A tooling company serves boatyards and vehicle builders from its own regional workshops, and builds the equipment for them itself. It makes large patterns, moulds and trimmed parts. Today each blank is glued up from block before milling. It wants a five-axis gantry machining centre that mills foam, plastics, composites and aluminium dry, and that can also print the blank from plastic pellets on the same table. It needs ten machines a year.

The change between milling and printing may be partly by hand. Dust and chips get everywhere. Each workshop provides 400 V three-phase, air at 6 bar and a guard across the open front. The electrical cabinet stands outside the machine's space. Existing tools have HSK-F63 shanks, and existing clamps fit 18 mm T-slots to DIN 650. Safety follows EN ISO 16090-1, and nothing may fall if power or air fails.

The company machines, welds, folds, cuts, prints plastics and assembles. Founders, forges, moulders, extruders, spinners, grinders and platers are within reach.

| Target | Limit |
|---|---|
| Milling travel, across x along x up | at least 3,800 x 3,000 x 1,150 mm |
| Height of a printed blank | at least 850 mm |
| Tool swivel / tilt | at least ±300° / ±100° |
| Spindle | 12 kW, 24,000 rpm |
| Heaviest tool | 7 kg |
| Side load, 100 mm beyond the spindle nose | 800 N, any direction |
| Rapid speed, across and along | at least 50 m/min |
| Positioning, across and along, calibrated | ±0.15 mm |
| Print rate | at least 10 kg/h |
| Tools on board, up to 90 mm across | at least 14 |
| Table load | 2,000 kg/m² |
| Space, wide x long x high | 8.5 x 6.5 x 6.0 m |
| Mass | at most 20 t |
| Parts and labour | at most €300,000 |

---

**What has to move**

The table is the first thing to settle. It is 3.9 m long, so a table that travels under a fixed bridge needs about twice that, 7.8 m, and the room has 6.5 m. The work stays still and the tool moves.

A portal on floor rails would carry tall legs with it. In 355.6 x 254 x 12.7 mm tube they add 113 kg/m x 1.9 m x 2 = 430 kg, and the rails lie in the chips. I put the rails on two fixed walls, 2.44 m high and 6.0 m apart, so only a low bridge travels. Folded bellows cover the rails.

Filling the walls with concrete would damp them. It adds about 2.1 m³ x 2 walls x 2.4 t/m³ = 10 t to a machine estimated at 16 t, which breaks the 20 t limit. They stay hollow.

**Frames from stock tube**

Ten machines a year don't pay for large casting patterns, and the cost aim rules out long machined beds. Walls, table frame and bridge are sawn S235 tube, MAG-welded. Flat bars welded onto walls and bridge become the rail and rack seats. They are wedged straight before welding and 0.4 mm is ground off afterwards. There is no milled shoulder, so the first rail is set to a straightedge, which costs fitting time.

The bridge is 355.6 x 660.4 x 19.05 mm tube. A diaphragm in its middle can't be welded from the ends of a 7 m tube, so two halves are butt-welded onto it. Carriage, ram, head and extruder weigh about 1,040 kg by estimate. At mid-span they bend the bridge by 10,200 N x 6.62³ / (48 x 210 GPa x 0.0021 m⁴) = 0.14 mm. This repeats, so it can be mapped with the touch probe.

The table top is solid aluminium profile, 50 mm thick, with each T-slot wholly inside one plank. The planks lie on bearers 1.2 m apart.

**Fast axes over four metres**

A 40 mm ball screw 4.5 m long whirls at about 15.1 x 36 x 10⁷ / 4,500² = 268 rpm. With a 20 mm lead, 50 m/min needs 2,500 rpm. Both long axes therefore use a module 3 rack and a 30-tooth pinion.

One 3 kW servo with a 10:1 gearbox gives 14.3 x 10 x 0.95 / 0.045 = 3.0 kN, and 260 / 0.045 = 5.8 kN at its limit. The bridge has one drive on each wall, because a single drive would let it skew when the carriage is 2.1 m off centre. There the loaded side moves about 2,500 kg, so it can still accelerate at 2.3 m/s². X uses the same motor, gearbox and pinion, and so does the extruder as far as the gearbox. One drive family serves the cost aim.

The gearbox's 3 arcmin is 0.04 mm at the pinion, and the teeth add 0.04 mm. A toothed felt pinion oils each drive pinion, and through it the rack.

**A ram that can't drop**

Ram, head and extruder weigh about 660 kg, or 6.5 kN. Z has a 40 x 20 ball screw with a 4 kW servo and a 2:1 belt: 12.7 x 2 x 2π x 0.9 / 0.02 = 7.2 kN. An air cylinder of 100 mm bore, with a 25 mm rod, lifts 7,363 mm² x 0.6 MPa = 4.4 kN. The screw normally carries only 2.1 kN, yet can hold everything without air.

The motor's brake acts through the belt, so it is no use if the belt breaks. The cylinder therefore has its own spring-applied rod brake of 10 kN. It shuts on loss of air, or when an encoder on the screw disagrees with the motor's. With neither belt nor air it holds 10 / 6.5 = 1.5 times the weight. The trade proves such brakes at 1.3 times, which one of 8 kN would miss at 8 / 6.5 = 1.2. A floating coupler on the rod takes up misalignment of the welded brackets.

**A one-armed head**

A fork would put the spindle on the swivel axis, but would cover both its sides. I need one side free for printing, so a single arm holds the spindle 100 mm off that axis.

The tool tip is 170 + 100 = 270 mm from the tilt axis. There 800 N gives 216 N m, and a 7 kg tool adds 19 N m. With the tool level, its lever about the swivel axis is √(270² + 100²) = 288 mm, which gives 230 N m. A direct motor for that would be large. Both axes instead have a hollow 100:1 strain wave reducer rated at 265 N m, with a frameless 4.3 N m motor. Cables pass through the middle.

Yoke, arm and cradle are 6061 aluminium, milled or turned from stock. Registers centre yoke and cradle on their reducers, and relieved pins clock them. The pins are pressed in on the bench, so no press force goes through a reducer's bearing.

**Where the extruder goes**

The extruder weighs 56 kg and the spindle taper is meant for 7 kg. It hangs instead from an air-released clamp on the spindle housing, with 8 kN of pull-down. Its weight acts 128 mm from the clamp's face: 70 N m, against 8 kN x 56 mm = 448 N m.

When not in use it rests on a swinging stand behind the corner door. The operator swings the stand out, the head takes the extruder, and hoses and leads are plugged in by hand.

The pellet hopper sits on a shelf on the ram's front. On the ram's lid, the loader would reach 6,013 mm at the top of travel, above the 6.0 m limit.

**Tools out of the way**

Sixteen forks stand at 112 mm pitch on a rack at the rear. Fixed in the change position, they would reach 599 mm from the rear wall, while the ram's back comes within about 380 mm. An air cylinder therefore moves the rack 300 mm on two rails.

**Processes for ten a year**

Most plates are profile-cut to simple outlines, and guards are folded 2.28 mm sheet. The hopper is spun stainless steel. The arm's rounded cover is printed in PA12, which needs no mould. Rails, racks, screw, spindle, reducers and extruder barrel are bought.

**Cables, assembly and service**

Three energy chains, 56 x 200 mm inside, follow the linear axes. They hold the 50 mm pellet hose as well as leads and air.

Frames are welded, ground, drilled and painted, then anchored and levelled. Y rails, feet and bridge follow, then the carriage and ram as one unit. The head's joints are built on the bench and bolted up one after another, and the spindle follows. Then come hopper, chains, covers, the rear wall with its tool rack, the extruder's stand and the door. Calibration comes last. Bellows pull off hook-and-loop tape, and the Z motor lifts out through an open fork in its plate.

**Check against the brief**

- Travel: met, 4,202 x 3,367 x 1,305 mm between switches. The nose stops 225 mm above the table, so with shorter tools the work needs a riser.
- Printed height: met, 945 mm.
- Swivel and tilt: met, ±360° and ±115°. While printing, swivel is held within 90°, and tilt between 0 and 90°.
- Spindle and tool mass: power and speed rest on the bought unit, whose data sheet must still show 12 kW and 24,000 rpm. Its limit for tool mass is to be confirmed; 7 kg is included in the tilt load.
- Side load: met on drive torque, 235 N m on tilt and 230 N m on swivel, against 265. With the tool upright, 800 N x 600 mm = 480 N m also tips the swivel reducer's bearing; that load and the stiffness are to be tested.
- Rapid speed: met, 56 m/min.
- Positioning: to be tested. The drive train has 0.08 mm of play before compensation, and the welded frames aren't stress-relieved, so they may move with time. Over 4.2 m, steel also grows 0.05 mm per kelvin, so 3 K after calibration use up the 0.15 mm. The controller must correct for this, or the axes be calibrated again.
- Print rate: to be tested; the screw is rated at 12 kg/h.
- Tools: met, 15 and the touch probe in 16 forks, with 22 mm between 90 mm tools.
- Existing tools and clamps: met. The spindle takes HSK-F63, and the slots are 18 mm wide over 30 mm recesses, with 12 mm free above the plank screws.
- Table load: met. The planks see only about 9 MPa. A middle sole, 25.4 mm thick, carries 2,000 kg/m² x 2.4 m x 1.05 m, or 24.7 kN on each anchor. On soles as long as the walls', the anchors would stand 193 mm outside the table's narrower sills, and 24.7 kN x 193 mm / 13,660 mm³ = 350 MPa is above S235's yield of 225 at this thickness. The table therefore has shorter soles, with the anchors 41 mm outside the sills, as they stand at the walls, which gives 24.7 kN x 41 mm / 13,660 mm³ = 74 MPa. As simple spans, planks and sills also sag about 0.8 mm each, so a heavily loaded table must be probed before cutting.
- Space: met, about 7.6 x 5.6 x 5.4 m with floor cables and the ram up.
- Mass: to be weighed; estimated at 16 t.
- Safety: a still ram is held without power or air. The tilt motor has a brake, which the level extruder loads with 56 kg x 9.81 m/s² x 105 mm / 100 = 0.6 N m; its rating must be checked against that. Stopping distance and the standard's full assessment are to be tested.
- Dust and chips: open. Bellows cover the rails on walls and bridge, but the ram's rails and screw have no cover in the model yet, and the spindle no extraction hood. Both must be added.
- Cost: not costed; parts and labour must be priced before release. Stock tube, shared drives and the printed cover serve it.

Other points remain. Short M6 cover screws on the fixed frames have no lock and must get threadlocker, like those on the moving axes. The rails have no locators, so a new rail must be set to the straightedge again. Raw cut edges could cut a hand during fitting or cleaning, so all panels are deburred before painting, which costs some labour.

design.py (build123d, millimetres) builds the pieces and their assembly, and ends with product, the parts list, where each made piece names the folder of its shop programs. Part 1 of 7:

FILE: design.py
"""Five-axis high-rail gantry machining centre with pellet printing, set up for milling. y = 0 is the face of the rear wall."""

import math
from collections import defaultdict, namedtuple
from contextlib import contextmanager

from build123d import *


# ---------------------------------------------------------------- stock, in inch sizes
SHEET, GAUGE_11 = 2.28, 3.04
PLATE_5, PLATE_6, PLATE_10, PLATE_13, PLATE_19, PLATE_25, PLATE_32, PLATE_38 = 4.76, 6.35, 9.53, 12.7, 19.05, 25.4, 31.75, 38.1
SEAM = 1  # between two panels
SKIM = 0.4  # ground off the seats of rails, racks and flanges
Tube = namedtuple("Tube", "w h wall r")
Flat = namedtuple("Flat", "w h")

# ---------------------------------------------------------------- axes
Y_RANGE, X_TRAVEL, Z_RANGE = (-2975, 400), 4210, (-1100, 275)  # from stop to stop
RUN_OUT, Z_RUN_OUT = 4, 35  # from a limit switch to its shock absorber, or on Z to its buffer
C_LIMIT, A_LIMIT = 360, 115
RAM_X, C_POSE, A_POSE = 1258, 10, -35
X_RANGE = (-X_TRAVEL / 2 - RAM_X, X_TRAVEL / 2 - RAM_X)
RACK_STROKE = 300

# ---------------------------------------------------------------- table
TABLE_TOP, TABLE_WIDTH, TABLE_REAR = 530, 5080, -60
PLANK, SLOT_PITCH, SLOTS, FIRST_SLOT = 50, 325, 12, -3800
SLOT_NECK, SLOT_RECESS, SLOT_LIP, SLOT_FLOOR = 18, 30, 14, 16  # T-slot DIN 650-18, wholly in one extrusion
PLANK_SEAM, PLANK_GAP, LAP = 28, 2, (12, 8)  # the planks lap just behind each slot, where a gap takes up their width
SLOT_YS = [FIRST_SLOT + k * SLOT_PITCH for k in range(SLOTS)]
BEARER, TABLE_SILL = Tube(152.4, 203.2, 9.525, 19), Tube(203.2, 203.2, 9.525, 19)
BEARER_XS, BEARER_LENGTH, BEARER_Y = (-2400, -1200, 0, 1200, 2400), 3875, -1997.5
TABLE_SILL_YS, TABLE_SILL_LENGTH = (-3600, -2550, -1500, -450), 5000
BASE = TABLE_TOP - PLANK - BEARER.h - TABLE_SILL.h  # underside of all frames
SOLE, SOLE_HOLES, TABLE_SOLE_HOLES = Flat(127, PLATE_25), 590, 285  # either way the anchors stand 41 outside the sills
ANCHOR_D, ANCHOR_HEIGHT = 110, BASE - SOLE.h

# ---------------------------------------------------------------- side walls, given for the right one
WALL_FACE, WALL_TOP, WALL_FRONT, WALL_REAR = 3000, 2440, -4540, 670
WALL_LENGTH, WALL_Y = WALL_REAR - WALL_FRONT, (WALL_REAR + WALL_FRONT) / 2
WALL_BEAM, WALL_SILL, COLUMN, GIRT = Tube(508, 304.8, 12.7, 25), Tube(508, 203.2, 9.525, 19), Tube(457.2, 254, 9.525, 19), Tube(50.8, 50.8, 6.35, 8)
WALL_IN = WALL_FACE + SHEET
WALL_OUT, WALL_X = WALL_IN + WALL_BEAM.w, WALL_IN + WALL_BEAM.w / 2
COLUMN_LENGTH = WALL_TOP - WALL_BEAM.h - WALL_SILL.h - BASE
COLUMN_Z, COLUMN_PITCH = BASE + WALL_SILL.h + COLUMN_LENGTH / 2, (WALL_LENGTH - COLUMN.h) / 4
COLUMN_YS = [WALL_Y + k * COLUMN_PITCH for k in range(-2, 3)]
BAND_Z, SKIRT_Z, SKIRT = 1763, 472, 36  # the seam between upper and lower panels; the chip skirt
UPPER_ROWS, LOWER_ROWS = (BAND_Z + 30, 2024, WALL_TOP - WALL_BEAM.h / 2), (640, 1392, BAND_Z - 30)
UPPER_SEAM, WINDOW_PANEL_YS, PANEL_EDGE = -1580, (-1360, -120), 40
UPPER_PANEL, LOWER_PANEL = (UPPER_SEAM - WALL_FRONT) / 2, (WINDOW_PANEL_YS[0] - WALL_FRONT) / 3
WINDOW, WINDOW_Y, WINDOW_Z = (730, 134), -655, 1518
OUTER_PANEL_ZS, OUTER_ROW_PITCH = (110, 2200), 760
PLINTH_PANEL, PLINTH_ZS = -WALL_FRONT / 2, (110, SKIRT_Z - 6)

# ---------------------------------------------------------------- guides, racks and servo drives
Rail = namedtuple("Rail", "w h waist pitch screw head sink top block_w block_l along across thread")
RAIL_45 = Rail(45, 38, 33, 105, 12, 20, 17, 60, 120, 171, 80, 100, 12)
RAIL_35 = Rail(34, 29, 25, 80, 8, 14, 12, 48, 100, 138, 62, 82, 10)
MODULE, PINION_TEETH, PINION_WIDTH, BACKLASH = 3, 30, 33, 0.04
TOOTH_PITCH, PINION_R = math.pi * MODULE, MODULE * PINION_TEETH / 2
RACK, RACK_HOLE_Z, RACK_HOLE_PITCH, RACK_SINK = 29, 9, 125, 9
MOTOR_SQUARE, MOTOR_CORNERS, MOTOR_HOLES, MOTOR_FLANGE, MOTOR_LENGTH, MOTOR_PILOT = 130, 165, 145, 12, 200, 110  # 130 frame servo
MOTOR_SHAFT, MOTOR_SHAFT_LENGTH, MOTOR_KEY, PLUG_YS = 24, 55, 8, (95, 165)
GEARBOX_SQUARE, GEARBOX_HOLES, GEARBOX_FLANGE, GEARBOX_LENGTH, GEARBOX_PILOT, GEARBOX_RATIO = 150, 124, 15, 130, 100, 10
OUTPUT_D, OUTPUT_COLLAR, OUTPUT_KEY, KEYWAY_TO, WASHER = 32, 42, 10, 19.3, 6  # key DIN 6885 10 x 8
GEARBOX_LIMIT, SHIM = 260, GAUGE_11  # N m, to which the drives are limited; the shim is ground to set the mesh
BUFFER_D, BUFFER_LENGTH = 40, 30
ABSORBER_D, ABSORBER_LENGTH, ABSORBER_STROKE, ABSORBER_FLANGE, ABSORBER_HOLES = 45, 245, 75, (57, 12), 42  # 1300 J each; the bridge brings 1900 J to two, the slide 450 J to one
FELT_TEETH, FELT_PRESS, FELT_ZS, FELT_PLAY = 29, 0.5, (4.7, 49.7), 0.2  # a felt pinion, pressed into mesh, oils each drive pinion, and that its rack
OILER_CENTRES, OILER_THREAD, OILER_LENGTH = PINION_R + MODULE * FELT_TEETH / 2 - FELT_PRESS, 14, 50  # its axle passes beside the gearbox's flange
SWITCH_XS, SWITCH_WIDTH, SWITCH_HEIGHT, SWITCH_SCREWS = (-15, 37), 30, 14, (27, 18)  # x from the middle of its sensing face

# ---------------------------------------------------------------- Y axis and the feet of the bridge
Y_SEAT, Y_RAIL_XS, Y_RAIL_HOLES, Y_RAIL_Y = Flat(76.2, 31.75), (3215, 3425), 43, -1880
Y_RAIL_Z = WALL_TOP + Y_SEAT.h - SKIM
FOOT_FRONT, FOOT_REAR, FOOT_BLOCK_YS = -1081, -90, (-975, -190)
FOOT_Z, FOOT_SOLE_IN, FOOT_COLUMN = Y_RAIL_Z + RAIL_45.top, 3130, Tube(355.6, 254, 12.7, 25)
FOOT_X, FOOT_SOLE_TOP = sum(Y_RAIL_XS) / 2, FOOT_Z + PLATE_32 - 2 * SKIM
FOOT_RIB, KEEL = (165, 90), Flat(25.4, 63.5)  # the ribs carry the column out to the front blocks; the keel trips the limit switches
DRIVE_EAR, DRIVE_WAIST, DRIVE_SCREW_YS = 95, 180, (-146, -112, 112, 146)  # the shim's screws go in from below
HOOD_BOTTOM, HOOD_TOP, HOOD_REAR, HOOD_SCREW_YS = 2445, 2735, -586, (-1030, -830)
Y_DRIVE_X, Y_PINION_Z, Y_RACK_TEETH, Y_RACK_SEAT = 3016, 2545, 380, Flat(25.4, 50.8)
Y_RACK_X = Y_DRIVE_X + OUTPUT_COLLAR + PINION_WIDTH / 2
Y_RACK_Z = Y_PINION_Z - PINION_R + MODULE - RACK
Y_BUFFER_Z, Y_STOP, Y_STOP_HEIGHT = 2525, Flat(76.2, 101.6), 126
MOTOR_BOX_X, VENT, VENT_PITCH, VENT_XS, VENT_ZS = 2625, (50, 7), 18, (-50, -165, -290), (2490, 2745)
WALL_BELLOWS_HEIGHT, WALL_PLEATS, PLEAT, CLOTH = 160, 72, 30, 1

# ---------------------------------------------------------------- bridge and X axis
BEAM, BEAM_Z, BEAM_FRONT, BEAM_END = Tube(355.6, 660.4, 19.05, 28), 2790, -580, 3505
BEAM_Y, BEAM_TOP, BEAM_MID = BEAM_FRONT + BEAM.w / 2, BEAM_Z + BEAM.h, BEAM_Z + BEAM.h / 2
BEAM_HALF, RIB_X, RIB_GAP = BEAM_END - PLATE_13 / 2, 3230, 1.5  # the ribs stand over the feet, in reach of the open ends, and are cut to the measured bore
PAD, PAD_X, PAD_SCREWS = (380, 484), 3310, (140, 420)
MOTOR_BOX = (Y_DRIVE_X - MOTOR_BOX_X, BEAM_Z - 2 - HOOD_BOTTOM)
FOOT_TOP = BEAM_Z - 2 * (PLATE_25 - SKIM)  # underside of the foot's top plate
BELLOWS_FRONT, BELLOWS_TOP, BELLOWS_RETURN, BRIDGE_PLEATS = -690, 3488, 180, 104
BELLOWS_GUIDE, BELLOWS_GUIDE_Y, LOWER_GUIDE_LENGTH = Flat(101.6, PLATE_6), -596, 5120  # the bellows hook over the upper guide and lean on the lower
X_SEAT, X_RAIL_ZS, X_RAIL_HOLES = Flat(25.4, 63.5), (2860, 3390), 66
X_RAIL_Y = BEAM_FRONT - X_SEAT.w + SKIM
X_MOTOR_X, X_MOTOR_Z, X_RACK_TEETH, X_RACK_SEAT = RAM_X - 310, 3052, 470, Flat(38.1, 38.1)
X_RACK_Z = X_MOTOR_Z + PINION_R - MODULE + RACK
X_BUFFER_Y, X_BUFFER_Z, X_SWITCH_Z, X_STOP, X_STOP_LENGTH = -613, 3192, 3248, Flat(50.8, 165.1), 64
DUCT_OUT, DUCT_KNEE, DUCT_TOP, DUCT_TOP_X = 3855, 3010, 3506, 3655
DUCT_BAR, DUCT_BAR_ZS = Flat(PLATE_25, PLATE_25), (2830, 2970)
LAMP_X, LAMP_LENGTH, LAMP_D, LAMP_DROP, LAMP_CLIPS = 1490, 1450, 70, 70, 1200
SPLICE, SPLICE_SCREWS = (290, 260), (250, 220)
BEAM_HOLE_XS, BEAM_PORT = [*(Y_DRIVE_X - GEARBOX_LENGTH - z for z in PLUG_YS), MOTOR_BOX_X + 40], 90  # for the motor, encoder and lamp cables

# ---------------------------------------------------------------- cable carriers
CHAIN_R, CHAIN_HEIGHT, CHAIN_ROOM, CHAIN_WIDTH, CHAIN_BAND, LINK = 175, 76, 56, 220, 10, 79  # energy chains; every second link has its stays
CHAIN_END, CHAIN_END_LAP, CHAIN_END_T, CHAIN_END_HOLES, CHAIN_END_HOLE_X = 110, 20, 14, (45, 190), -48
CHAIN_OUT = CHAIN_R + CHAIN_HEIGHT / 2 + CHAIN_END_T  # from the bow's centre to the faces that it is screwed to
Y_CHAIN_RUNS, X_CHAIN_RUNS, Z_CHAIN_RUNS = (1700, 380), (1830, 480), (560, 365)  # fixed run, moving run
Y_CHAIN_X, Y_CHAIN_Y, Y_CHAIN_Z = -3690, 100, BEAM_Z - PLATE_10 - CHAIN_OUT
X_CHAIN_X, X_CHAIN_Y, X_CHAIN_Z, Z_CHAIN_X, Z_CHAIN_Z = 2010, BEAM_Y + 45, BEAM_TOP + PLATE_13 + CHAIN_OUT, RAM_X - 328, 4280
CARRIER_BRACKET_ZS = (3715, 3905)
TRAY, TRAY_YS, TRAY_ARM_YS, TRAY_ARM = (254, 76.2, 6.35), (-2000, 400), (-1720, -760, 200), Flat(50.8, 38.1)
TRAY_Z, TRAY_ARM_LENGTH, BASE_PLUG_Y = Y_CHAIN_Z - CHAIN_OUT, TRAY[0] / 2 - Y_CHAIN_X - WALL_OUT, -1820
EARTH_STUD = (Y_CHAIN_X, BASE_PLUG_Y - 150)

# ---------------------------------------------------------------- carriage, ram and Z axis
CARRIAGE_BACK = X_RAIL_Y - RAIL_35.top
CARRIAGE_FRONT = CARRIAGE_BACK - PLATE_38 + 2 * SKIM
CARRIAGE_XS, CARRIAGE_ZS, X_BLOCK_XS = (-416, 487), (2785, 3468), (-328, 372)  # x from the ram's axis
CHEEK_X, CHEEK_DEPTH, CHEEK_TOP = 445, 135, 4080
CARRIAGE_RIB, CARRIAGE_RIB_Z, RISER_LENGTH = Flat(50.8, 101.6), 3215, 520
RISER, Z_RAIL_X, Z_BLOCK_ZS, Z_RAIL_HOLES, Z_RAIL_Z = Flat(101.6, 38.1), 140, (2950, 3320), 27, 3460
RAM, RIB_CORNER, RAM_BOTTOM, RAM_TOP = 400, 14, 2366, 4715
RAM_BACK = CARRIAGE_FRONT - RISER.h + 2 * SKIM - RAIL_35.top
RAM_Y, RAM_FRONT, RAM_INSIDE = RAM_BACK - RAM / 2, RAM_BACK - RAM, RAM - 2 * PLATE_6
RAM_RIB_ZS, LID_SCREW, LID_LUG = (3180, 3930), 165, Flat(50.8, 19.05)
SCREW_D, LEAD, SCREW_END, SCREW_KEY, SCREW_Y = 40, 20, 22, 6, (CARRIAGE_FRONT + RAM_BACK) / 2
NUT_D, NUT_LENGTH, NUT_FLANGE, NUT_FLANGE_T, NUT_FLATS, NUT_HOLES, NUT_Z = 63, 93, 93, 14, 70, 78, 3420  # DIN 69051
NUT_BRACKET, END_BRACKET, BRACKET_SCREWS = (170, 80, 80), (170, 74, 40), 124
END_BRACKET_Z = NUT_Z - NUT_BRACKET[2] - BUFFER_LENGTH - Z_RANGE[1]
DRIVE_PLATE_Z, DRIVE_PLATE, DRIVE_PLATE_YS = CARRIAGE_ZS[1] + BUFFER_LENGTH - Z_RANGE[0], 260, (-330, 78)  # y from the ball screw
END_BEARING, END_FLOAT, END_CAP_SCREWS = (25, 52, 15), 0.5, 76  # 6205; its outer ring floats as the screw warms
Z_SWITCH_X, BARREL_SWITCH = 70, (18, 50)  # flush in the ram's back, they see the nut bracket
Z_SWITCH_ZS = (NUT_Z - NUT_BRACKET[2] - Z_RANGE[1] + Z_RUN_OUT, NUT_Z - Z_RANGE[0] - Z_RUN_OUT)
SCREW_ENCODER_Z, SCREW_ENCODER = END_BRACKET_Z - END_BRACKET[2] - GAUGE_11, (58, 36)  # it tells if the belt lets go
MOTOR_PLATE, MOTOR_SLOTS, BELT_TAKE_UP = (198, 150), (172, 100), 8  # the Z motor slides either way to fit and tension the belt
SUPPORT_D, SUPPORT_SQUARE, SUPPORT_FLANGE, SUPPORT_HOLES, SUPPORT_LENGTH = 75, 84, 18, 66, 32
BELT_PITCH, BELT_WIDTH, BELT_Z, BELT_CENTRES, MOTOR_TEETH, SCREW_TEETH = 8, 30, 66, 214, 24, 48  # HTD 720-8M-30
CYLINDER_X, CYLINDER_Y, CYLINDER_Z, CYLINDER_LENGTH, CYLINDER_SQUARE, CYLINDER_HOLES = 354, -760, 3330, 1840, 110, 89  # ISO 15552, bore 100
CYLINDER_SPIGOT, CYLINDER_CAP, ROD_BRAKE, ROD_THREAD, ROD_THREAD_LENGTH = (55, 38), 60, 220, 20, 40  # ISO 15552; the rod ends in M20 x 1.5
ROD_D, ROD_LENGTH, ROD_BRACKET_Z, ROD_GUSSET = 25, 2020, 2660, 130
COUPLER_D, COUPLER_ZS, COUPLER_HEIGHT = 60, (25, 60), 100  # it takes up what the two welded brackets stand out of line
AIR_PORT_Z, REGULATOR_X = CYLINDER_Z + CYLINDER_CAP / 2, CHEEK_X + PLATE_25 / 2
VALVE_AT, DISTRIBUTOR_AT = (245, 3400), (-240, 3380)  # on the carriage plate
JACK, JACK_LENGTH, JACK_Z = Flat(PLATE_25, PLATE_25), 100, X_MOTOR_Z - GEARBOX_SQUARE / 2 - 20  # its screw lifts the X pinion into mesh
SOCKET_X, SOCKET_Y, SOCKET_BORE, SOCKET_HOLES = 272, -960, 32, 52
PLUG_PLATE, PLUG_PLATE_Z, PLUG_PLATE_SCREWS, PLUG_X, COUPLING_X, COUPLING_ZS = (310, 255), 2805, (270, 220), -70, 62, (18, -68)
PLUG_Z, HOUSING, HOUSING_HEIGHT, HOUSING_HOLES, HOUSING_WINDOW = 15, (43, 113), 44, (32, 103), (35, 82)  # bulkhead housing, size 16B
LUBRICATOR_X, LUBRICATOR_Z, LUBRICATOR_BAR, LUBRICATOR_LEAD = 14, 4465, (310, 60), (-90, 4405)
OIL_LEAD, RAM_EARTH, COUPLING_THREAD = (-90, 4370), (95, -40), 14
BOX, BOX_Y, BOX_Z, BOX_LID, BOX_WALL = (290, 350, 180), -975, 3755, 20, 3
BOX_PORT, HOSE_PORT = (BOX_Y, BOX_Z - 70, 80), (-990, 4250, 64)  # y, z and diameter
CARRIER_PORT, CARRIER_PORT_Z = (84, 250), 3760  # a slot in the plane of the Z chain's moving run, which lies ahead of the X motor
BOARD, BOARD_HOLES, BOARD_T, BOARD_Z, STANDOFF = (120, 80), (110, 70), 1.6, 95, 10
TERMINAL_XS, TERMINAL_Y = (-40, -21, 2, 20, 38), -33  # 24 V, control, C brake, A brake, lubricator
GUARD_Y, GUARD_WIDTH, GUARD_ZS = -865, 150, (4100, 4715)
SHELF_Z, SHELF_XS, SHELF_DEPTH, SHELF_BACK, GUSSET_X = 4076, (10, 554), 195, 130, 195
SHELF_SCREWS, SHELF_SCREWS_AT = (126, 60), (105, SHELF_Z - SHELF_BACK / 2)
HOPPER_X, HOPPER_Y, HOPPER_D, HOPPER_CONE, HOPPER_RIM, HOPPER_T, HOPPER_LID = 453, -1272, 400, 4360, 4455, SHEET, PLATE_6
NECK_D, NECK_HEIGHT, HOPPER_FLANGE, HOPPER_HOLES, HOSE_BORE, HOSE_D = 100, 45, 150, 130, 38, 50
SIGHT_GLASS, SIGHT_GLASS_AT, SIGHT_HOLES = (110, 34), 120, (3, 30, 20)  # from the neck up the cone; count, pitch and size of the holes behind it
LOADER_D, LOADER_HEIGHT, LOADER_CAP_D, LOADER_CAP, LOADER_HOLES = 190, 410, 295, 215, 225

# ---------------------------------------------------------------- head; in a joint z runs toward the output from the reducer's seat
REDUCER_D, REDUCER_FLANGE, REDUCER_FLANGE_T, REDUCER_HOLES, REDUCER_DEPTH = 140, 175, 14, 158, 40  # strain wave size 40, hollow
OUTPUT_Z, OUTPUT_FACE, OUTPUT_HOLES, INPUT_Z, INPUT_D, INPUT_HOLES, HOLLOW, REDUCER_RATIO = 33, 118, 88, -48, 64, 55, 46, 100
REGISTER, REGISTER_D = 3, OUTPUT_FACE + 0.04  # yoke and cradle are centred on the output flange, and clocked by a dowel
JOINT_FACE = OUTPUT_Z - REGISTER
OUTPUT_PIN_ANGLE, OUTPUT_PIN_DEPTH = 15, 12  # the output's blind pin hole, 8 H7, lies between two of its screws
SEAT_BACK, SEAT_FRONT, SEAT_RECESS = -46, 23, 180
STATOR_D, STATOR_BORE, ROTOR_BORE, STACK, STACK_Z, WINDINGS = 115, 87, 72, 25, -64, 6.5
CAN_D, CAN_END, CAN_FLANGE, CAN_LEAD_Z, BEARING_BORE, BEARING_D, BEARING_WIDTH = 130, -118, 10, -94, 70, 90, 10  # bearing 6814
BEARING_Z = CAN_END + END_FLOAT  # the reducer's input locates the rotor, so this bearing's outer ring floats
HUB_D, SHAFT_BORE, SHAFT_END, BRAKE_LENGTH, BRAKE_HOLES, BRAKE_COLLAR = 68, 63, -167, 30, 112, (82, 10)
ENCODER_BORE, ENCODER_HOLES, ENCODER_POSTS, ENCODER_RING_Z, OUTPUT_RING = 66, 96, 22, -160, (45, 7)  # one ring on the motor's shaft, one on the cable guide
GUIDE, GUIDE_SEAT, GUIDE_ZS, GUIDE_BORE = (44.45, 3.175), 41.4, (-178, 44), 36  # tube and its wall; the bore of its end bushes
GUIDE_SHOULDER, GUIDE_RELIEF, OUTPUT_RING_BORE = OUTPUT_Z + 2, (40.8, 1.1), 41.3  # the shoulder squares the tube to the output, so that its ring runs true
GLUE = 0.04  # play of a bonded seat
SEAL_DS, SEAL_HEIGHT = (186, 198), 8  # its lip is squeezed by 1
NECK_Z = RAM_BOTTOM - PLATE_19 + SKIM
C_SEAT_Z, COLLAR_D, COLLAR_T, COLLAR_STEP, COLLAR_SPIGOT, COLLAR_HOLES = 2320, 392, 25, 310, 200, 350
YOKE_TOP, YOKE_WIDTH, YOKE_HEIGHT, YOKE_FLOOR, YOKE_POCKET, YOKE_CHANNEL, YOKE_EDGE = C_SEAT_Z - JOINT_FACE, 200, 80, 19, 110, 64, 10
A_Z, A_SEAT_X, ARM_OUT, ARM_WIDTH, ARM_CORNER, ARM_WALL = 1990, -18, -178, 240, 80, 15
ARM_IN, ARM_TOP = A_SEAT_X + SEAT_FRONT, YOKE_TOP - A_Z
COVER_DEPTH, COVER_WALL, COVER_ROUND, COVER_SLOPE, COVER_SCREW_X, COVER_SCREW_ZS = 87, 4, 35, 40, -145, (-10, 70, 150)
TONGUE_Y, INSERT = ARM_WIDTH / 2 - ARM_WALL - 0.3, (7, 9.5)  # heat-set insert M5
CRADLE_D, CRADLE_T, SPINDLE_SQUARE, SPINDLE_HOLES, SPINDLE_FOOT = 210, 18, 140, (160, 60), 14
SPINDLE_X = A_SEAT_X + JOINT_FACE + CRADLE_T + SPINDLE_SQUARE / 2
SPINDLE_ZS, NOSE_BLOCK, SPINDLE_NOSE, SPINDLE_TAIL, PROBE_BODY, PROBE_TIP = (-85, 150), 32, -170, 185, -290, -465
DOCK_D, DOCK_T, DOCK_HOLES, DOCK_INDEX, PULL_STUD = 112, 24, 84, 42, (28, 19)  # zero-point clamp for the extruder, on the spindle's housing

# ---------------------------------------------------------------- rear wall, tool rack and door
POST, REAR_TOP, REAR_BOTTOM, BACK_TOP = Tube(101.6, 50.8, 6.35, 8), 2105, 400, 2260
OUTER_POST, HATCH_POST, BAY_POST, DOOR_POST, POST_EDGE = 2945, 2195, 1000, 2500, 25
POST_LENGTH, BACK_POST_LENGTH, REAR_RAIL_LENGTH, CROSS_RAIL_LENGTH = REAR_TOP - BASE - 5, BACK_TOP - POST.w - BASE, 5990, 3640
BACK_PITCH, BACK_Y, BACK_PANEL_BOTTOM = 2 * OUTER_POST / 5, WALL_REAR - SHEET, 110
POST_SOLE, POST_ANCHOR, REAR_ROWS = 170, 115, (470, 880, 1560, 2060)
HATCH_XS, HATCH_ZS, HATCH_EDGE, HANDLE, HANDLE_HOLES = (1018, 2185), (975, 1408), 18, 190, 160
BLANK_SCREWS, BLANKS_AT = (138, 110), {("Left upper panel", "Wall beam"): (-464, 2125), ("Left window panel", "Lower girt"): (-975, 1675)}  # screws close the left wall's spare sensor seats
BAY, BAY_DEPTH, BAY_FLANGE, BAY_SKIRT_Z, BAY_SEAM, BAY_WINDOW, BAY_WINDOW_ZS = 1960, 45, 35, 580, 1610, 780, (1785, 1945)
MAGAZINE_Y, MAGAZINE_TOP, MAGAZINE_LEGS = 280, 2330, (300, 160)
FLAP_XS, FLAP_ZS, FLAP_HINGE_ZS = (260, 400), (824, 1138), (908, 1060)
HINGE_LENGTH, HINGE_T, HINGE_HOLES, HINGE_LEAVES = 80, 10, 48, {"Door": (50, 32), "Flap": (30, 21)}  # width of a leaf, and to its screws
DOOR_X, DOOR_Y, DOOR_EDGE, DOOR_HINGE_ZS, DOOR_HANDLE_X, DOOR_HANDLE_Z, LATCH_Z = 2550, -520, 2985, (610, 1295, 2000), 2600, 1630, 1290
DOOR_BOTTOM, JAMB, JAMB_BOTTOM = TABLE_TOP + 10, (44.45, 44.45, 3.175), 476  # the door clears the table, over a fixed plinth
SLIDE_Z, SLIDE_X, SLIDE_Y, SLIDE_HOLES, SLIDE_BLOCK_YS, SLIDE_FACE = 1770, 224, 332, 8, (385, 575), -60  # the rack runs on two size 35 rails
SLIDE_BEARER_LENGTH, SLIDE_PAD, SLIDE_ARM_Z = 650, (110, 290), SLIDE_Z - SKIM + RAIL_35.top + PLATE_13
SLIDE_ARM_LENGTH, CROSS_RAIL_TOP = sum(SLIDE_BLOCK_YS) / 2 + SLIDE_PAD[1] / 2 - SLIDE_FACE, SLIDE_Z - POST.h
SLIDE_PLATE, SLIDE_PLATE_ZS, SLIDE_SLOTS, STRAP, STRAP_ZS = 740, (1878, 1932), (95, 16, (-280, -130, 130, 280)), Flat(50.8, PLATE_13), (1836, 1917)
PUSHER_BEARER, PUSHER, PUSHER_YS, PUSHER_FEET = Tube(101.6, 101.6, 6.35, 8), 75, (30, 470), (92, 470)  # the air cylinder only pushes
PUSHER_Z = CROSS_RAIL_TOP + PUSHER_BEARER.h + PUSHER / 2
TOOL_BAR, TOOL_BAR_LENGTH, TOOL_BAR_TOP, TOOL_BAR_VENTS = Tube(152.4, 76.2, 6.35, 8), 1790, 1736, (3, 660, 18)  # count, pitch and size
GRIPPERS, GRIPPER_PITCH, GRIPPER_Y, GRIPPER_HOLES, GRIPPER_T = 16, 112, -164, 50, 24  # drawn in, the rack and its tools lie behind the ram's way
MAGNET, MAGNET_AT = (13, 6), (2970, 1450)  # on the jamb
STOP_BUTTON, HOOK = (1435, 1910), (1955, 1635)
FRONT_STOP_Z = 1300  # a stop button on the end of each wall, where the operator stands
GUARD_SENSOR, DOOR_SENSOR, WINDOW_SENSOR, DOOR_LEAD, WINDOW_LEAD = 100, (-505, 2160), (-1050, WINDOW_Z), (-664, 1912), (-1100, 1840)  # y and z on the right wall

# ---------------------------------------------------------------- extruder, parked behind the door
# To print, the door is opened and the stand swung out until its plunger drops, both by hand. At set-up speed the spindle puts its probe in the rack, and
# the head takes the extruder's pull stud in its dock (C at 17, 2079 right of the middle, Y 366, Z -185). Once leads and hoses are plugged in at the ram,
# it lifts the extruder 18 off its pins and draws it forward out of the fork. While it prints, the controller keeps C within 90, and A between 0 and 90, inlet up.
STAND_AT, STAND_Z, STAND_PARKED, STAND_SWING, STAND_POST = (2635, -440), 1540, 45, 152, Tube(76.2, 76.2, 9.525, 14)
STAND_ARM, STAND_HUB, STAND_REACH, STAND_FORK, STAND_BACK, STAND_PIN_X = 30, 36, 245, 136, 52, 85
STAND_HEAD_R, STAND_STOP_R, INDEX_R, STAND_SWITCH_ANGLE = 76, 69, 62, 158  # the switch tells that the arm is out
PLUNGER, PLUNGER_LIFT = (16, 26), 12
BUSH, BUSH_FLANGE, PIVOT_COLLAR, PIVOT_PLAY = (30, 34, 16), (42, 2), (48, 8), 0.3
STAND_HEAD_Z = STAND_Z - STAND_ARM - BUSH_FLANGE[1]
STAND_POST_LENGTH, PIVOT_LENGTH = STAND_HEAD_Z - PLATE_19 - BASE, STAND_ARM + 2 * BUSH_FLANGE[1] + PIVOT_PLAY
ADAPTER_T, ADAPTER_WIDTH, COOLANT_X = 25, 136, 52
DOCK_PLATE, DOCK_PLATE_LENGTH, DOCK_FACE, DOCK_Z = Flat(127, PLATE_38), 300, 142, 265  # its face, from the barrel's axis
EXTRUDER_MASS, EXTRUDER_CENTRE = 56, (14, 0, 160)  # kg
FEED_D, FEED_FLANGE, FEED_HEIGHT, FEED_FLOOR = 130, 200, 205, 90
INLET, INLET_LENGTH, INLET_D, INLET_Z, INLET_SLOPE = (34.925, 1.587), 90, 35, 28, 45  # tube and its wall; its axis meets the screw's at INLET_Z
BARREL_D, BARREL_BORE, BARREL_LENGTH, BARREL_FLANGE, BARREL_FLANGE_T, BARREL_HOLES = 60, 25, 440, 110, 15, 88
BARREL_SPIGOT, NOZZLE_SPIGOT, MELT_PORT, MELT_PORT_Z = (40, 8), (32, 5), (14, 17), -426  # one centres the barrel on the screw, the other seals on its end
EXTRUDER_BOX, EXTRUDER_BOX_AT, PARKING_AT = (72, 170, 64), (DOCK_FACE - 38, 120), (25, -(STAND_FORK + STAND_BACK) / 2)
PARKED_HOSE_XS = (PARKING_AT[0] - 72, PARKING_AT[0] + 72)
SCREW_ZONES = ((15, 4), (15.5, 4), (17.5, 4), (20, 4), (21.5, 4))  # core and turns, from feed to metering
HEATER_ZS, HEATER_LENGTH, HEATER_SCREW_X, NOZZLE_BORE, NOZZLE_LENGTH, NOZZLE_HOLES, SLEEVE_D = (-125, -240, -355), 100, 52, 8, 50, 46, 54
NOZZLE_D, NOZZLE_HEATER_ZS, NOZZLE_SCREW_X = 32, (18, 34), 26


# ================================================================ placing, screwing and the order of assembly
UP, DOWN, RIGHT, LEFT, FRONT, REAR = (Vector(*v) for v in ((0, 0, 1), (0, 0, -1), (1, 0, 0), (-1, 0, 0), (0, -1, 0), (0, 1, 0)))
FACING, SIDEWAYS = Plane.XZ.location, Plane.YZ.location  # a plate sketched in x and z, or in y and z
ALONG_Y, UPRIGHT = Rot(Z=90), Plane((0, 0, 0), UP, REAR).location  # a bar, which is drawn along x
CAP, BUTTON, GRUB = "Cap screw", "Button screw", "Set screw"  # all that turn or ride on an axis go in with threadlocker
RIVET_NUT = (7, 12)  # M5
DOWELS, DOWEL_RUN = {"Dowel pin": (12, 30), "Small dowel": (8, 20), "Diamond pin": (8, 20)}, 12  # ISO 2338, in holes that are reamed through
DIAMOND_D, DIAMOND_LAND, DIAMOND_WIDTH = 7.93, 1.5, 6  # beside a register or a round dowel, the pin that clocks is relieved
DIAMOND_SHANK, DIAMOND_PROUD = 8.02, 9.5  # r6, pressed into H7 until it lies below the face, so that only the head enters the mate
GROMMETS = {"Small grommet": (14, 9), "Large grommet": (22, 15), "Hose port ring": (HOSE_PORT[2], 54), "Beam port ring": (BEAM_PORT, 80)}  # hole and bore
PITCH = {3: 0.5, 4: 0.7, 5: 0.8, 6: 1, 8: 1.25, 10: 1.5, 12: 1.75, 14: 1.5, 16: 2, 18: 1, 20: 2.5}  # M14 and M18 are the fine threads of ports and switches
CLEARANCE = {3: 3.4, 4: 4.5, 5: 5.5, 6: 6.6, 8: 9, 10: 11, 12: 13.5, 14: 15.5, 16: 17.5, 18: 20, 20: 22}  # ISO 273 medium
TAP_DRILL = {3: 2.5, 4: 3.3, 5: 4.2, 6: 5, 8: 6.8, 10: 8.5, 12: 10.2, 14: 12.5, 16: 14, 18: 17, 20: 17.5}
Bore = namedtuple("Bore", "at along d depth through tap tap_depth")

PLACES, BODIES, SHAPES, BLANKS, BORES, SKIMMED = defaultdict(list), defaultdict(list), {}, {}, {}, {}
SHANKS, SEAMS, ORDER = defaultdict(list), [], []
station = {"body": "frame", "frame": Location(), "left": False, "steps": ORDER}


@contextmanager
def at_station(**changes):
    """What is fitted inside goes on that body, in that frame; left=True mirrors it to the left side."""
    before = dict(station)
    station.update(changes)
    yield
    station.update(before)


@contextmanager
def on_bench(name, way, travel, **changes):
    """What is fitted inside is built aside first, and then brought in from way."""
    steps = []
    with at_station(steps=steps, **changes):
        yield
        way = direction(way)
    station["steps"] += [{"group": name, "steps": steps}, {"put": ["@" + name], "from": way, "travel": travel}]


def mirrored(v):
    return Vector(-v.X, v.Y, v.Z) if station["left"] else v


def direction(way):
    return [round(c, 9) for c in mirrored((station["frame"] * Pos(way)).position - station["frame"].position)]


def enter(name, place, flip="z", body=None):
    """A new copy. On the left it is turned over, so that its own axis flip is the one that is reversed."""
    plane = Plane(station["frame"] * place)
    if station["left"]:
        plane = Plane(mirrored(plane.origin), mirrored(plane.x_dir) * (-1 if flip == "x" else 1), mirrored(plane.z_dir) * (-1 if flip == "z" else 1))
    PLACES[name].append(plane.location)
    copy = f"{name}-{len(PLACES[name])}"
    BODIES[body or station["body"]].append(copy)
    return copy


def step(copies, way, travel, **more):
    station["steps"].append({"put": copies, "from": direction(way), "travel": travel, **more})


def and_then(way, travel):
    """What was fitted last comes in round a corner: this is its second move, counted from its place outward."""
    last = station["steps"].pop()
    station["steps"].append({"put": last["put"], "path": [[c * last["travel"] for c in last["from"]], [c * travel for c in direction(way)]]})


def fit(name, places, way=UP, travel=300, flip="z", body=None, weld=(), bond=()):
    """Copies of a piece go in, from way; weld and bond name the pieces that they are joined to where they touch."""
    copies = [enter(name, place, flip, body) for place in (places if isinstance(places, list) else [places])]
    step(copies, way, travel)
    SEAMS.extend((copy, other, kind) for copy in copies for kind, others in (("weld", weld), ("glue", bond)) for other in others)
    return copies


def fit_unit(parts, way=UP, travel=300, flip="x"):
    """The parts (name, place, body) of one bought unit go in together."""
    copies = [enter(name, place, flip, body) for name, place, body in parts]
    step(copies, way, travel)
    return copies


def fit_stud(name, d, length, points, out, through=(), into=(), singly=False, sunk=0):
    """Threaded pieces go in at points, their heads toward out. The pieces named get their clearance holes and threads."""
    copies = [enter(name, Plane(Vector(point), z_dir=out).location, "y") for point in points]
    for place in PLACES[name][-len(copies):]:
        for drill, tap, pieces in ((CLEARANCE[d], 0, through), (TAP_DRILL[d], d, into)):
            for piece in pieces:
                SHANKS[piece].append((place, drill, length, tap))
    for batch in [[copy] for copy in copies] if singly else [copies]:
        step(batch, out, length + sunk + 5)
    return copies


def bolt(kind, d, length, points, out, through=(), into=(), **how):
    return fit_stud(f"{kind} M{d}x{length}", d, length, points, out, through, into, **how)


def wall_hole(piece, d, point, out):
    """A plain hole through the wall at point."""
    plane = Plane(station["frame"] * Plane(Vector(point), z_dir=out).location)
    SHANKS[piece].append((Plane(mirrored(plane.origin), z_dir=mirrored(plane.z_dir)).location, d, 10, 0))


def fit_dowel(name, points, out, tight, slip=(), proud=None, relieved=None):
    """Pins pressed into the piece tight, whose face is at points; the pieces slip are reamed for what stands proud."""
    d, length = DOWELS[name]
    ends = [Plane(Vector(point) + out * (proud or length / 2), x_dir=relieved, z_dir=out).location for point in points]
    copies = fit(name, [end * Pos(Z=-length) for end in ends], out, length + 15)
    SEAMS.extend((copy, tight, "press") for copy in copies)
    for piece in (tight, *slip):
        SHANKS[piece] += [(station["frame"] * end * Pos(Z=DOWEL_RUN), d, length + DOWEL_RUN, 0) for end in ends]
    return copies


def fit_in_wall(name, d, points, out, piece, join, drill=True):
    """Pieces that sit in plain holes of a wall."""
    for point in points if drill else ():
        wall_hole(piece, d, point, out)
    SEAMS.extend((copy, piece, join) for copy in fit(name, [Plane(Vector(point), z_dir=out).location for point in points], out, 20, "y"))


def fit_grommet(name, points, out, piece, drill=True):
    fit_in_wall(name, GROMMETS[name][0], points, out, piece, "press", drill)


def bolt_to_sheet(kind, length, points, out, grip, through, sheet, **how):
    """M5 screws through what was fitted last, grip thick, into rivet nuts that are set in the sheet before it."""
    fit_in_wall("Rivet nut", RIVET_NUT[0], [Vector(point) - out * grip for point in points], out, sheet, "crimp")
    station["steps"].insert(-1, station["steps"].pop())
    bolt(kind, 5, length, points, out, through, ["Rivet nut"], **how)


def row(count, pitch, middle=0):
    return [middle + (k - (count - 1) / 2) * pitch for k in range(count)]


def corners(a, b=None):
    return [(u, v) for u in row(2, a) for v in row(2, b or a)]


def circle_of(d, count, z, start=0):
    return [(d / 2 * math.cos(t), d / 2 * math.sin(t), z) for t in (math.radians(start + 360 * k / count) for k in range(count))]


def middle(pair):
    return sum(pair) / 2


def span(pair):
    return abs(pair[1] - pair[0])


def placed(name, shape):
    SHAPES[name] = shape
    return [place * shape for place in PLACES[name]]


def touching_joins():
    """Each weld and bond, between the copies that touch."""
    boxes = {f"{name}-{k + 1}": (place * SHAPES[name]).bounding_box(optimal=False) for name in {n for copy, other, _ in SEAMS for n in (copy.rpartition("-")[0], other)} for k, place in enumerate(PLACES[name])}
    near = lambda a, b: all(lo <= hi + 0.4 for one, two in ((a, b), (b, a)) for lo, hi in zip(one.min, two.max))
    return [[copy, mate, kind] for copy, other, kind in SEAMS for k in range(len(PLACES[other])) if near(boxes[copy], boxes[mate := f"{other}-{k + 1}"])]


# ================================================================ features that many pieces share
def screw_holes(builder, name):
    """The hole series of a piece: a clearance hole or a thread for each screw that meets one of its copies."""
    blank, found = builder.part, {}
    box = blank.bounding_box()
    for home in PLACES[name]:
        for place, d, length, tap in SHANKS[name]:
            plane = Plane(home.inverse() * place)
            head, along = plane.origin, -plane.z_dir
            if any(max(a, b) < lo or min(a, b) > hi for a, b, lo, hi in zip(head, head + along * length, box.min, box.max)):
                continue
            hits = sorted(((point - head).dot(along), normal.dot(along) < 0) for point, normal in blank.find_intersection_points(Axis(head, along)))
            start = next((t for t, enters in hits if enters and -0.01 < t < length - 0.5), None)
            if start is None:
                continue
            wall = next(t for t, enters in hits if not enters and t > start + 0.01) - start
            runout = 2 * PITCH.get(tap, 0)
            thread = math.ceil(length - start + runout)
            depth = math.ceil(thread + runout)
            through = not tap or wall < depth + 0.3 * tap + 2
            bore = Bore(head + along * start, along, d, wall if through else depth, through, tap, wall if through else thread)
            found.setdefault(tuple(round(c + 0.003, 1) for c in bore.at + along * (bore.depth / 2)), bore)
    BLANKS[name], BORES[name] = blank, list(found.values())
    add([drilled(bore) for bore in BORES[name]], mode=Mode.SUBTRACT)


def skim(builder, name, *ways):
    """The outermost face toward each way is ground true."""
    SKIMMED[name] = (builder.part, ways)
    for way in ways:
        split(bisect_by=Plane(builder.faces().sort_by(Axis((0, 0, 0), way))[-1]).offset(-SKIM), keep=Keep.BOTTOM)


def drilled(bore):
    r, core = (bore.tap or bore.d) / 2, bore.d / 2
    floor = [(r, bore.depth + 1), (0, bore.depth + 1)] if bore.through else [(r, bore.tap_depth), (core, bore.tap_depth), (core, bore.depth), (0, bore.depth + core / math.tan(math.radians(59)))]
    outline = Wire.make_polygon([(u, 0, w) for u, w in dict.fromkeys([(0, 0), (r, 0), *floor])])
    return Plane(bore.at, z_dir=bore.along) * Solid.revolve(Face(outline), 360, Axis.Z)


def threads(name):
    return [{"male": False, "d": b.tap, "pitch": PITCH[b.tap], "from": list(b.at), "to": list(b.at + b.along * b.tap_depth)} for b in BORES[name] if b.tap]


def outline(*points, mode=Mode.ADD):
    turns = sum(a[0] * b[1] - b[0] * a[1] for a, b in zip(points, points[1:] + points[:1]))
    Polygon(*(points if turns > 0 else points[::-1]), align=None, mode=mode)


def area(us, vs, r=0, mode=Mode.ADD):
    """A rectangle between two pairs of limits."""
    with Locations((middle(us), middle(vs))):
        RectangleRounded(span(us), span(vs), r, mode=mode) if r else Rectangle(span(us), span(vs), mode=mode)


def hole(u, v, d):
    with Locations((u, v)):
        Circle(d / 2, mode=Mode.SUBTRACT)


def block(xs, ys, zs, mode=Mode.ADD):
    with Locations((middle(xs), middle(ys), middle(zs))):
        Box(span(xs), span(ys), span(zs), mode=mode)


def barrel(d, zs, x=0, y=0, plane=Plane.XY, mode=Mode.ADD):
    with Locations(plane * Pos(x, y, middle(zs))):
        Cylinder(d / 2, span(zs), mode=mode)


def lathe_outline(*points):
    """Half the section of a turned piece, from diameters and heights."""
    outline(*((d / 2, z) for d, z in points))


def tube_section(tube):
    RectangleRounded(tube.w, tube.h, tube.r)
    RectangleRounded(tube.w - 2 * tube.wall, tube.h - 2 * tube.wall, tube.r - tube.wall, mode=Mode.SUBTRACT)


def angle_section(w, h, wall):
    outline((0, 0), (w, 0), (w, wall), (wall, wall), (wall, h), (0, h))


def folded_section(sketch, points, t=SHEET, r=2.5):
    """Sheet of thickness t, lying to the left of the line through points, with inside radius r at each bend."""
    line = [Vector(*p) for p in points]
    ways = [(b - a).normalized() for a, b in zip(line, line[1:])]
    lefts = [Vector(-w.Y, w.X) for w in ways]
    far = [p + (a + b) * (t / (1 + a.dot(b))) for p, a, b in zip(line, lefts[:1] + lefts, lefts + lefts[-1:])]
    outline(*((p.X, p.Y) for p in line + far[::-1]))
    for near_corner, far_corner, a, b in zip(line[1:], far[1:], ways, ways[1:]):
        outer, inner = (near_corner, far_corner) if a.cross(b).Z > 0 else (far_corner, near_corner)
        fillet(sketch.vertices().sort_by_distance(inner)[0], r)
        fillet(sketch.vertices().sort_by_distance(outer)[0], r + t)


def plank_section(front=None, rear=None):
    """A table plank, y from a slot. Its front toe lies under the plank before it; the rear plank has no slot, but a ledge for its screws."""
    neck, recess, under = SLOT_NECK / 2, SLOT_RECESS / 2, PLANK - SLOT_LIP
    edge = PLANK_SEAM + PLANK_GAP - (0 if rear else SLOT_PITCH)
    toe = [(-front, 0), (-front, PLANK)] if front else [(edge - LAP[0], 0), (edge - LAP[0], LAP[1]), (edge, LAP[1]), (edge, PLANK)]
    if rear:
        return toe + [(rear - SLOT_RECESS, PLANK), (rear - SLOT_RECESS, SLOT_FLOOR), (rear, SLOT_FLOOR), (rear, 0)]
    slot = [(-neck, PLANK), (-neck, under), (-recess, under), (-recess, SLOT_FLOOR)]
    return toe + slot + [(-y, z) for y, z in slot[::-1]] + [(PLANK_SEAM, PLANK), (PLANK_SEAM, LAP[1]), (PLANK_SEAM - LAP[0], LAP[1]), (PLANK_SEAM - LAP[0], 0)]


def rail_section(rail, play=0, mode=Mode.ADD):
    w, n, h = rail.w / 2 + play, rail.waist / 2 + play, rail.h
    half = [(w, -play), (w, 0.45 * h), (n, 0.58 * h), (n, 0.68 * h), (w, 0.8 * h), (w, h + play)]
    outline(*half, *((-y, z) for y, z in half[::-1]), mode=mode)


def rack_outline(teeth):
    flank, half = MODULE * math.tan(math.radians(20)), TOOTH_PITCH / 4
    tooth = ((-half - 1.25 * flank, RACK - 2.25 * MODULE), (flank - half, RACK), (half - flank, RACK), (half + 1.25 * flank, RACK - 2.25 * MODULE))
    end, root = teeth * TOOTH_PITCH / 2, RACK - 2.25 * MODULE
    outline((-end, 0), (-end, root), *((x + u, z) for x in row(teeth, TOOTH_PITCH) for u, z in tooth), (end, root), (end, 0))


def rack_holes(teeth, centre=0):
    return row(int(teeth * TOOTH_PITCH // RACK_HOLE_PITCH) + 1, RACK_HOLE_PITCH, centre)

def involute_teeth(teeth):
    """A pinion's outline, 20 degrees, with a tooth on x."""
    pitch_r = MODULE * teeth / 2
    base, root, tip = pitch_r * math.cos(math.radians(20)), pitch_r - 1.25 * MODULE, pitch_r + MODULE
    roll = lambda r: math.tan(a := math.acos(min(base / r, 1))) - a
    half = lambda r: (TOOTH_PITCH / 2 - BACKLASH) / (2 * pitch_r) + roll(pitch_r) - roll(r)
    radii = [root, *row(5, (tip - base) / 4, (tip + base) / 2)]
    flanks = [(r, -half(r)) for r in radii] + [(r, half(r)) for r in radii[::-1]]
    outline(*((r * math.cos(a + k * math.tau / teeth), r * math.sin(a + k * math.tau / teeth)) for k in range(teeth) for r, a in flanks))


def pleated(length, pleats, section):
    """Bellows along x from 0, with a stiff frame at each end; section(inset) is the cloth's line at a crest or a valley."""
    stations = [(length * k / (2 * pleats), PLEAT * (k % 2), CLOTH + PLEAT * (k % (2 * pleats) == 0)) for k in range(2 * pleats + 1)]
    return Solid.make_loft([Wire.make_polygon([(x, y, z) for y, z in section(inset) + section(inset + depth)[::-1]]) for x, inset, depth in stations], ruled=True)


def wall_fold(inset):
    y, z = WALL_BEAM.w / 2 - 3 - inset, WALL_BELLOWS_HEIGHT - inset
    return [(-y, HOOD_BOTTOM - WALL_TOP), (-y, z), (y, z), (y, HOOD_BOTTOM - WALL_TOP)]


def bridge_fold(inset):
    top = BELLOWS_TOP - BEAM_Z - inset
    return [(inset, -BELLOWS_GUIDE.h), (inset, top), (BELLOWS_RETURN - inset, top), (BELLOWS_RETURN - inset, BEAM.h + 1)]


def carrier_band(fixed, moving):
    """The side band of a cable carrier: its bow toward +x, the fixed run below."""
    outer, inner = CHAIN_R + CHAIN_HEIGHT / 2, CHAIN_R - CHAIN_HEIGHT / 2
    Circle(outer)
    Circle(inner, mode=Mode.SUBTRACT)
    area((-outer, 0), (-outer, outer), mode=Mode.SUBTRACT)
    area((-fixed, 0), (-outer, -inner))
    area((-moving, 0), (inner, outer))


def carrier(runs):
    """An energy chain."""
    joints = [Pos(-x, 0, z) for length, z in zip(runs, (-CHAIN_R, CHAIN_R)) for x in range(LINK, length - LINK // 4, LINK)]
    joints += [Rot(Y=angle) * Pos(Z=CHAIN_R) for angle in row(8, 180 / 7, 90)]
    stays = [Pos(-x, 0, z) for length, z in zip(runs, (-CHAIN_R, CHAIN_R)) for x in range(3 * LINK // 2, length - LINK // 2, 2 * LINK)]
    stays += [Rot(Y=angle) * Pos(Z=CHAIN_R) for angle in row(4, 360 / 7, 90)]
    with BuildPart() as chain:
        for y in row(2, CHAIN_WIDTH - CHAIN_BAND):
            with BuildSketch(Plane.XZ.offset(y)):
                carrier_band(*runs)
            extrude(amount=CHAIN_BAND / 2, both=True)
        sides = [joint * Pos(Y=y) for joint in joints for y in row(2, CHAIN_WIDTH)]
        with Locations([side * Pos(X=20) for side in sides]):
            Box(3, CHAIN_BAND, CHAIN_HEIGHT + 10, mode=Mode.SUBTRACT)
        with Locations([side * FACING for side in sides]):
            Cylinder(10, 4, mode=Mode.SUBTRACT)
        with Locations([stay * Pos(Z=z) for stay in stays for z in row(2, CHAIN_ROOM + 7)]):
            Box(16, CHAIN_WIDTH - CHAIN_BAND - 2, 7)
    return chain.part


def carrier_end():
    with BuildPart() as end:
        block((CHAIN_END_LAP - CHAIN_END, CHAIN_END_LAP), row(2, CHAIN_WIDTH), (0, CHAIN_END_T))
        with Locations([(CHAIN_END_HOLE_X + x, y, CHAIN_END_T) for x, y in corners(*CHAIN_END_HOLES)]):
            CounterBoreHole(CLEARANCE[6] / 2, 5.5, CHAIN_END_T / 2)
    return end.part


def pulley_radius(teeth):
    return teeth * BELT_PITCH / math.tau - 0.7


def vents(places, mode=Mode.ADD):
    for u, v in places:
        with Locations([(u, w) for w in row(4, VENT_PITCH, v)]):
            SlotOverall(*VENT, mode=mode)


def arm_outline(inset=0, top=ARM_TOP, mode=Mode.ADD):
    """The head's arm seen along the A axis."""
    half = ARM_WIDTH / 2 - inset
    area((-half, half), (-half, half), ARM_CORNER - inset, mode)
    area((-half, half), (0, top), mode=mode)


# ================================================================ the machine, in the order in which it is built
def fit_anchored_soles(points, turn=Location(), name="Sole", holes=SOLE_HOLES):
    """Soles on levelling anchors, with the anchor screws."""
    spots = [(Pos(x, y) * turn * Pos(X=u)).position for x, y in points for u in row(2, holes)]
    ANCHORS.extend(fit("Levelling anchor", [Pos(p) for p in spots], flip="x"))
    fit(name, [Pos(x, y, BASE - SOLE.h / 2) * turn for x, y in points], flip="x")
    bolt(CAP, 20, 55, [p + UP * BASE for p in spots], UP, [name], ["Levelling anchor"])


def fit_rail(name, rail, holes, place, seat, length):
    with at_station(frame=station["frame"] * place):
        fit(name, Location(), UP, 100, flip="y")
        bolt(CAP, rail.screw, length, [(x, 0, rail.h - rail.sink) for x in row(holes, rail.pitch)], UP, into=[seat], sunk=rail.sink)


def fit_rack(name, teeth, place, seat):
    with at_station(frame=station["frame"] * place):
        copy = fit(name, Location(), REAR, 60, flip="x")[0]
        bolt(CAP, 8, 35, [(x, RACK / 2 - RACK_SINK, RACK_HOLE_Z) for x in rack_holes(teeth)], REAR, into=[seat], sunk=RACK_SINK)
    return copy


def fit_geared_servo(axis, plate, fit_output, travel=150):
    """Gearbox, with what its shaft carries, and motor on the face z = 0 of plate, the output toward +z."""
    with on_bench(f"{axis} gearbox", DOWN, travel):
        gearbox = fit_unit([("Gearbox housing", Location(), None), ("Gearbox input", Location(), f"{axis} rotor"), ("Gearbox output", Location(), f"{axis} shaft")])
        with at_station(body=f"{axis} shaft"):
            output = fit_output()
    bolt(CAP, 10, 30, [(u, v, -GEARBOX_FLANGE) for u, v in corners(GEARBOX_HOLES)], DOWN, ["Gearbox housing"], [plate], singly=True)
    motor = fit_unit([("Servo motor", Pos(Z=-GEARBOX_LENGTH), None), ("Servo rotor", Pos(Z=-GEARBOX_LENGTH), f"{axis} rotor")], DOWN, 80)
    bolt(CAP, 8, 25, circle_of(MOTOR_HOLES, 4, -GEARBOX_LENGTH - MOTOR_FLANGE, 45), DOWN, ["Servo motor"], ["Gearbox housing"], singly=True)
    SERVOS[axis] = {"at": list(mirrored(station["frame"].position)), "axis": direction(UP), "on": station["body"], "motor": motor, "gears": gearbox[1:], "output": output}


def fit_pinion():
    pinion = fit("Pinion", Pos(Z=OUTPUT_COLLAR), UP, 50, flip="x")[0]
    fit("Pinion washer", Pos(Z=OUTPUT_COLLAR + PINION_WIDTH), UP, 20, flip="x")
    bolt(CAP, 12, 25, [(0, 0, OUTPUT_COLLAR + PINION_WIDTH + WASHER)], UP, into=["Gearbox output"])
    return pinion


def fit_extruder_screw():
    fit("Coupling sleeve", Pos(Z=OUTPUT_COLLAR), UP, 50)
    fit("Extruder screw", Pos(Z=OUTPUT_COLLAR + PINION_WIDTH - 0.5), UP, 50)
    bolt(GRUB, 8, 12, [(0, OUTPUT_D / 2 + 12, z) for z in row(2, PINION_WIDTH, OUTPUT_COLLAR + PINION_WIDTH)], REAR, into=["Coupling sleeve"])


def fit_buffer(seat, out, into):
    return fit_stud("Buffer", 8, 20, [seat], out, into=[into])[0]


def fit_absorber(seat, out, into):
    with at_station(frame=station["frame"] * Plane(Vector(seat), UP, out).location):
        copy = fit("Shock absorber", Location(), UP, 20, flip="y")[0]
        bolt(CAP, 8, 25, [(u, v, ABSORBER_FLANGE[1]) for u, v in corners(ABSORBER_HOLES)], UP, ["Shock absorber"], [into], sunk=ABSORBER_LENGTH)
    return copy


def fit_limit_switch(tip, way, out, into):
    """It lies ahead of a shock absorber's tip, and what runs along way passes over it."""
    with at_station(frame=station["frame"] * Plane(Vector(tip) - way * RUN_OUT, way, out).location):
        fit("Limit switch", Location(), UP, 25, flip="y")
        bolt(CAP, 4, 16, [(SWITCH_SCREWS[0], y, SWITCH_HEIGHT - 4.5) for y in row(2, SWITCH_SCREWS[1])], UP, into=[into])


def fit_oiler(axis, angle, face, plate):
    """A felt pinion in mesh with a drive pinion, on a hollow axle that is fed from the gearbox's side of the plate."""
    seat = circle_of(2 * OILER_CENTRES, 1, face, angle)[0]
    in_mesh = Rot(Z=angle + 180 + (180 + angle * PINION_TEETH) / FELT_TEETH)  # its teeth stand in the drive pinion's gaps
    fit_stud("Felt pinion axle", OILER_THREAD, OILER_LENGTH, [seat], UP, into=[plate])
    felt = enter("Felt pinion", Pos(seat) * in_mesh, "y", f"{axis} oiler")
    station["steps"][-1]["put"].append(felt)
    OILERS[axis] = {"at": list(PLACES["Felt pinion"][-1].position), "axis": direction(UP), "on": station["body"], "felt": felt}


def fit_carrier(name, runs, place, way, fixed, moving):
    """A cable carrier with its two end pieces; fixed and moving are (body, the piece that the end is screwed to)."""
    ends = [place * Pos(-runs[0], 0, -CHAIN_OUT), place * Pos(-runs[1], 0, CHAIN_OUT) * Rot(X=180)]
    fit_unit([(name, place, fixed[0]), (name + " end", ends[0], fixed[0]), (name + " end", ends[1], moving[0])], way, 400)
    for end, (body, piece) in zip(ends, (fixed, moving)):
        with at_station(body=body, frame=end):
            bolt(CAP, 6, 14, [(CHAIN_END_HOLE_X + x, y, CHAIN_END_T / 2) for x, y in corners(*CHAIN_END_HOLES)], UP, into=[piece])


def fit_joint_drive(axis, seat, body, turn):
    """Reducer, frameless motor, brake and encoder of a head axis, in the bore of seat."""
    rotor, brake_end = f"{axis} rotor", CAN_END - BRAKE_LENGTH
    reducer = fit_unit([("Reducer housing", Location(), None), ("Reducer input", Location(), rotor), ("Reducer output", Rot(Z=turn), body)], UP, 120)
    bolt(CAP, 6, 25, circle_of(REDUCER_HOLES, 12, REDUCER_FLANGE_T), UP, ["Reducer housing"], [seat])
    fit("Face seal", Pos(Z=SEAT_FRONT), UP, 30, bond=[seat])
    with at_station(body=rotor):
        with on_bench(f"{axis} rotor", DOWN, 250):
            fit("Rotor shaft", Location())
            magnets = fit("Frameless rotor", Pos(Z=STACK_Z), DOWN, 120, bond=["Rotor shaft"])
        bolt(CAP, 4, 10, circle_of(INPUT_HOLES, 6, INPUT_Z - 6), DOWN, ["Rotor shaft"], ["Reducer input"])
    with on_bench(f"{axis} stator", DOWN, 250):
        fit("Motor can", Location())
        winding = fit("Frameless stator", Pos(Z=STACK_Z), UP, 80, bond=["Motor can"])
    bolt(CAP, 6, 20, circle_of(REDUCER_HOLES, 6, SEAT_BACK - CAN_FLANGE, 15), DOWN, ["Motor can"], [seat])
    rings = fit_unit([("Rotor bearing outer ring", Pos(Z=BEARING_Z), None), ("Rotor bearing inner ring", Pos(Z=BEARING_Z), rotor)], DOWN, 80)
    fit_unit([("Brake coil", Pos(Z=CAN_END), None), ("Brake disc", Pos(Z=CAN_END), rotor)], DOWN, 80)  # its hub stops on the bearing's inner ring
    bolt(CAP, 5, 40, circle_of(BRAKE_HOLES, 3, brake_end, 60), DOWN, ["Brake coil"], ["Motor can"])
    with at_station(body=rotor):
        for way in (RIGHT, REAR):
            bolt(GRUB, 5, 8, [way * ((HUB_D - GLUE) / 2 + 8) + UP * (brake_end - BRAKE_COLLAR[1] / 2 - 1)], way, into=["Brake disc"])
    encoder = fit_unit([("Encoder board", Pos(Z=brake_end), None), ("Encoder ring", Pos(Z=ENCODER_RING_Z), rotor)], DOWN, 50)
    bolt(CAP, 3, 30, circle_of(ENCODER_HOLES, 3, brake_end - ENCODER_POSTS), DOWN, ["Encoder board"], ["Brake coil"])
    SEAMS.extend((copy, "Rotor shaft", "glue") for copy in (rings[1], encoder[1]))  # retaining compound
    SERVOS[axis] = {"at": list(station["frame"].position), "axis": direction(UP), "on": station["body"], "motor": winding + magnets, "gears": reducer[1:]}


def fit_output_pin(frame, piece):
    """The pin that clocks piece is pressed into it while it lies on the anvil; its head slips into the reducer's output, whose frame is given."""
    with at_station(frame=frame * Rot(Z=OUTPUT_PIN_ANGLE)):
        fit_dowel("Diamond pin", [(OUTPUT_HOLES / 2, 0, OUTPUT_Z)], DOWN, piece, proud=DIAMOND_PROUD, relieved=RIGHT)


def fit_cable_guide(frame, piece):
    """The tube through a joint turns with its output, and carries the ring that tells the joint's own angle."""
    with at_station(frame=frame):
        fit("Cable guide", Location(), DOWN, 30, bond=[piece])
        fit("Output ring", Pos(Z=GUIDE_ZS[0]), DOWN, 20, bond=["Cable guide"])
        for place, way in ((Pos(Z=GUIDE_ZS[0]) * Rot(X=180), DOWN), (Pos(Z=GUIDE_ZS[1]), UP)):
            SEAMS.append((fit("Guide bush", place, way, 20)[0], "Cable guide", "press"))
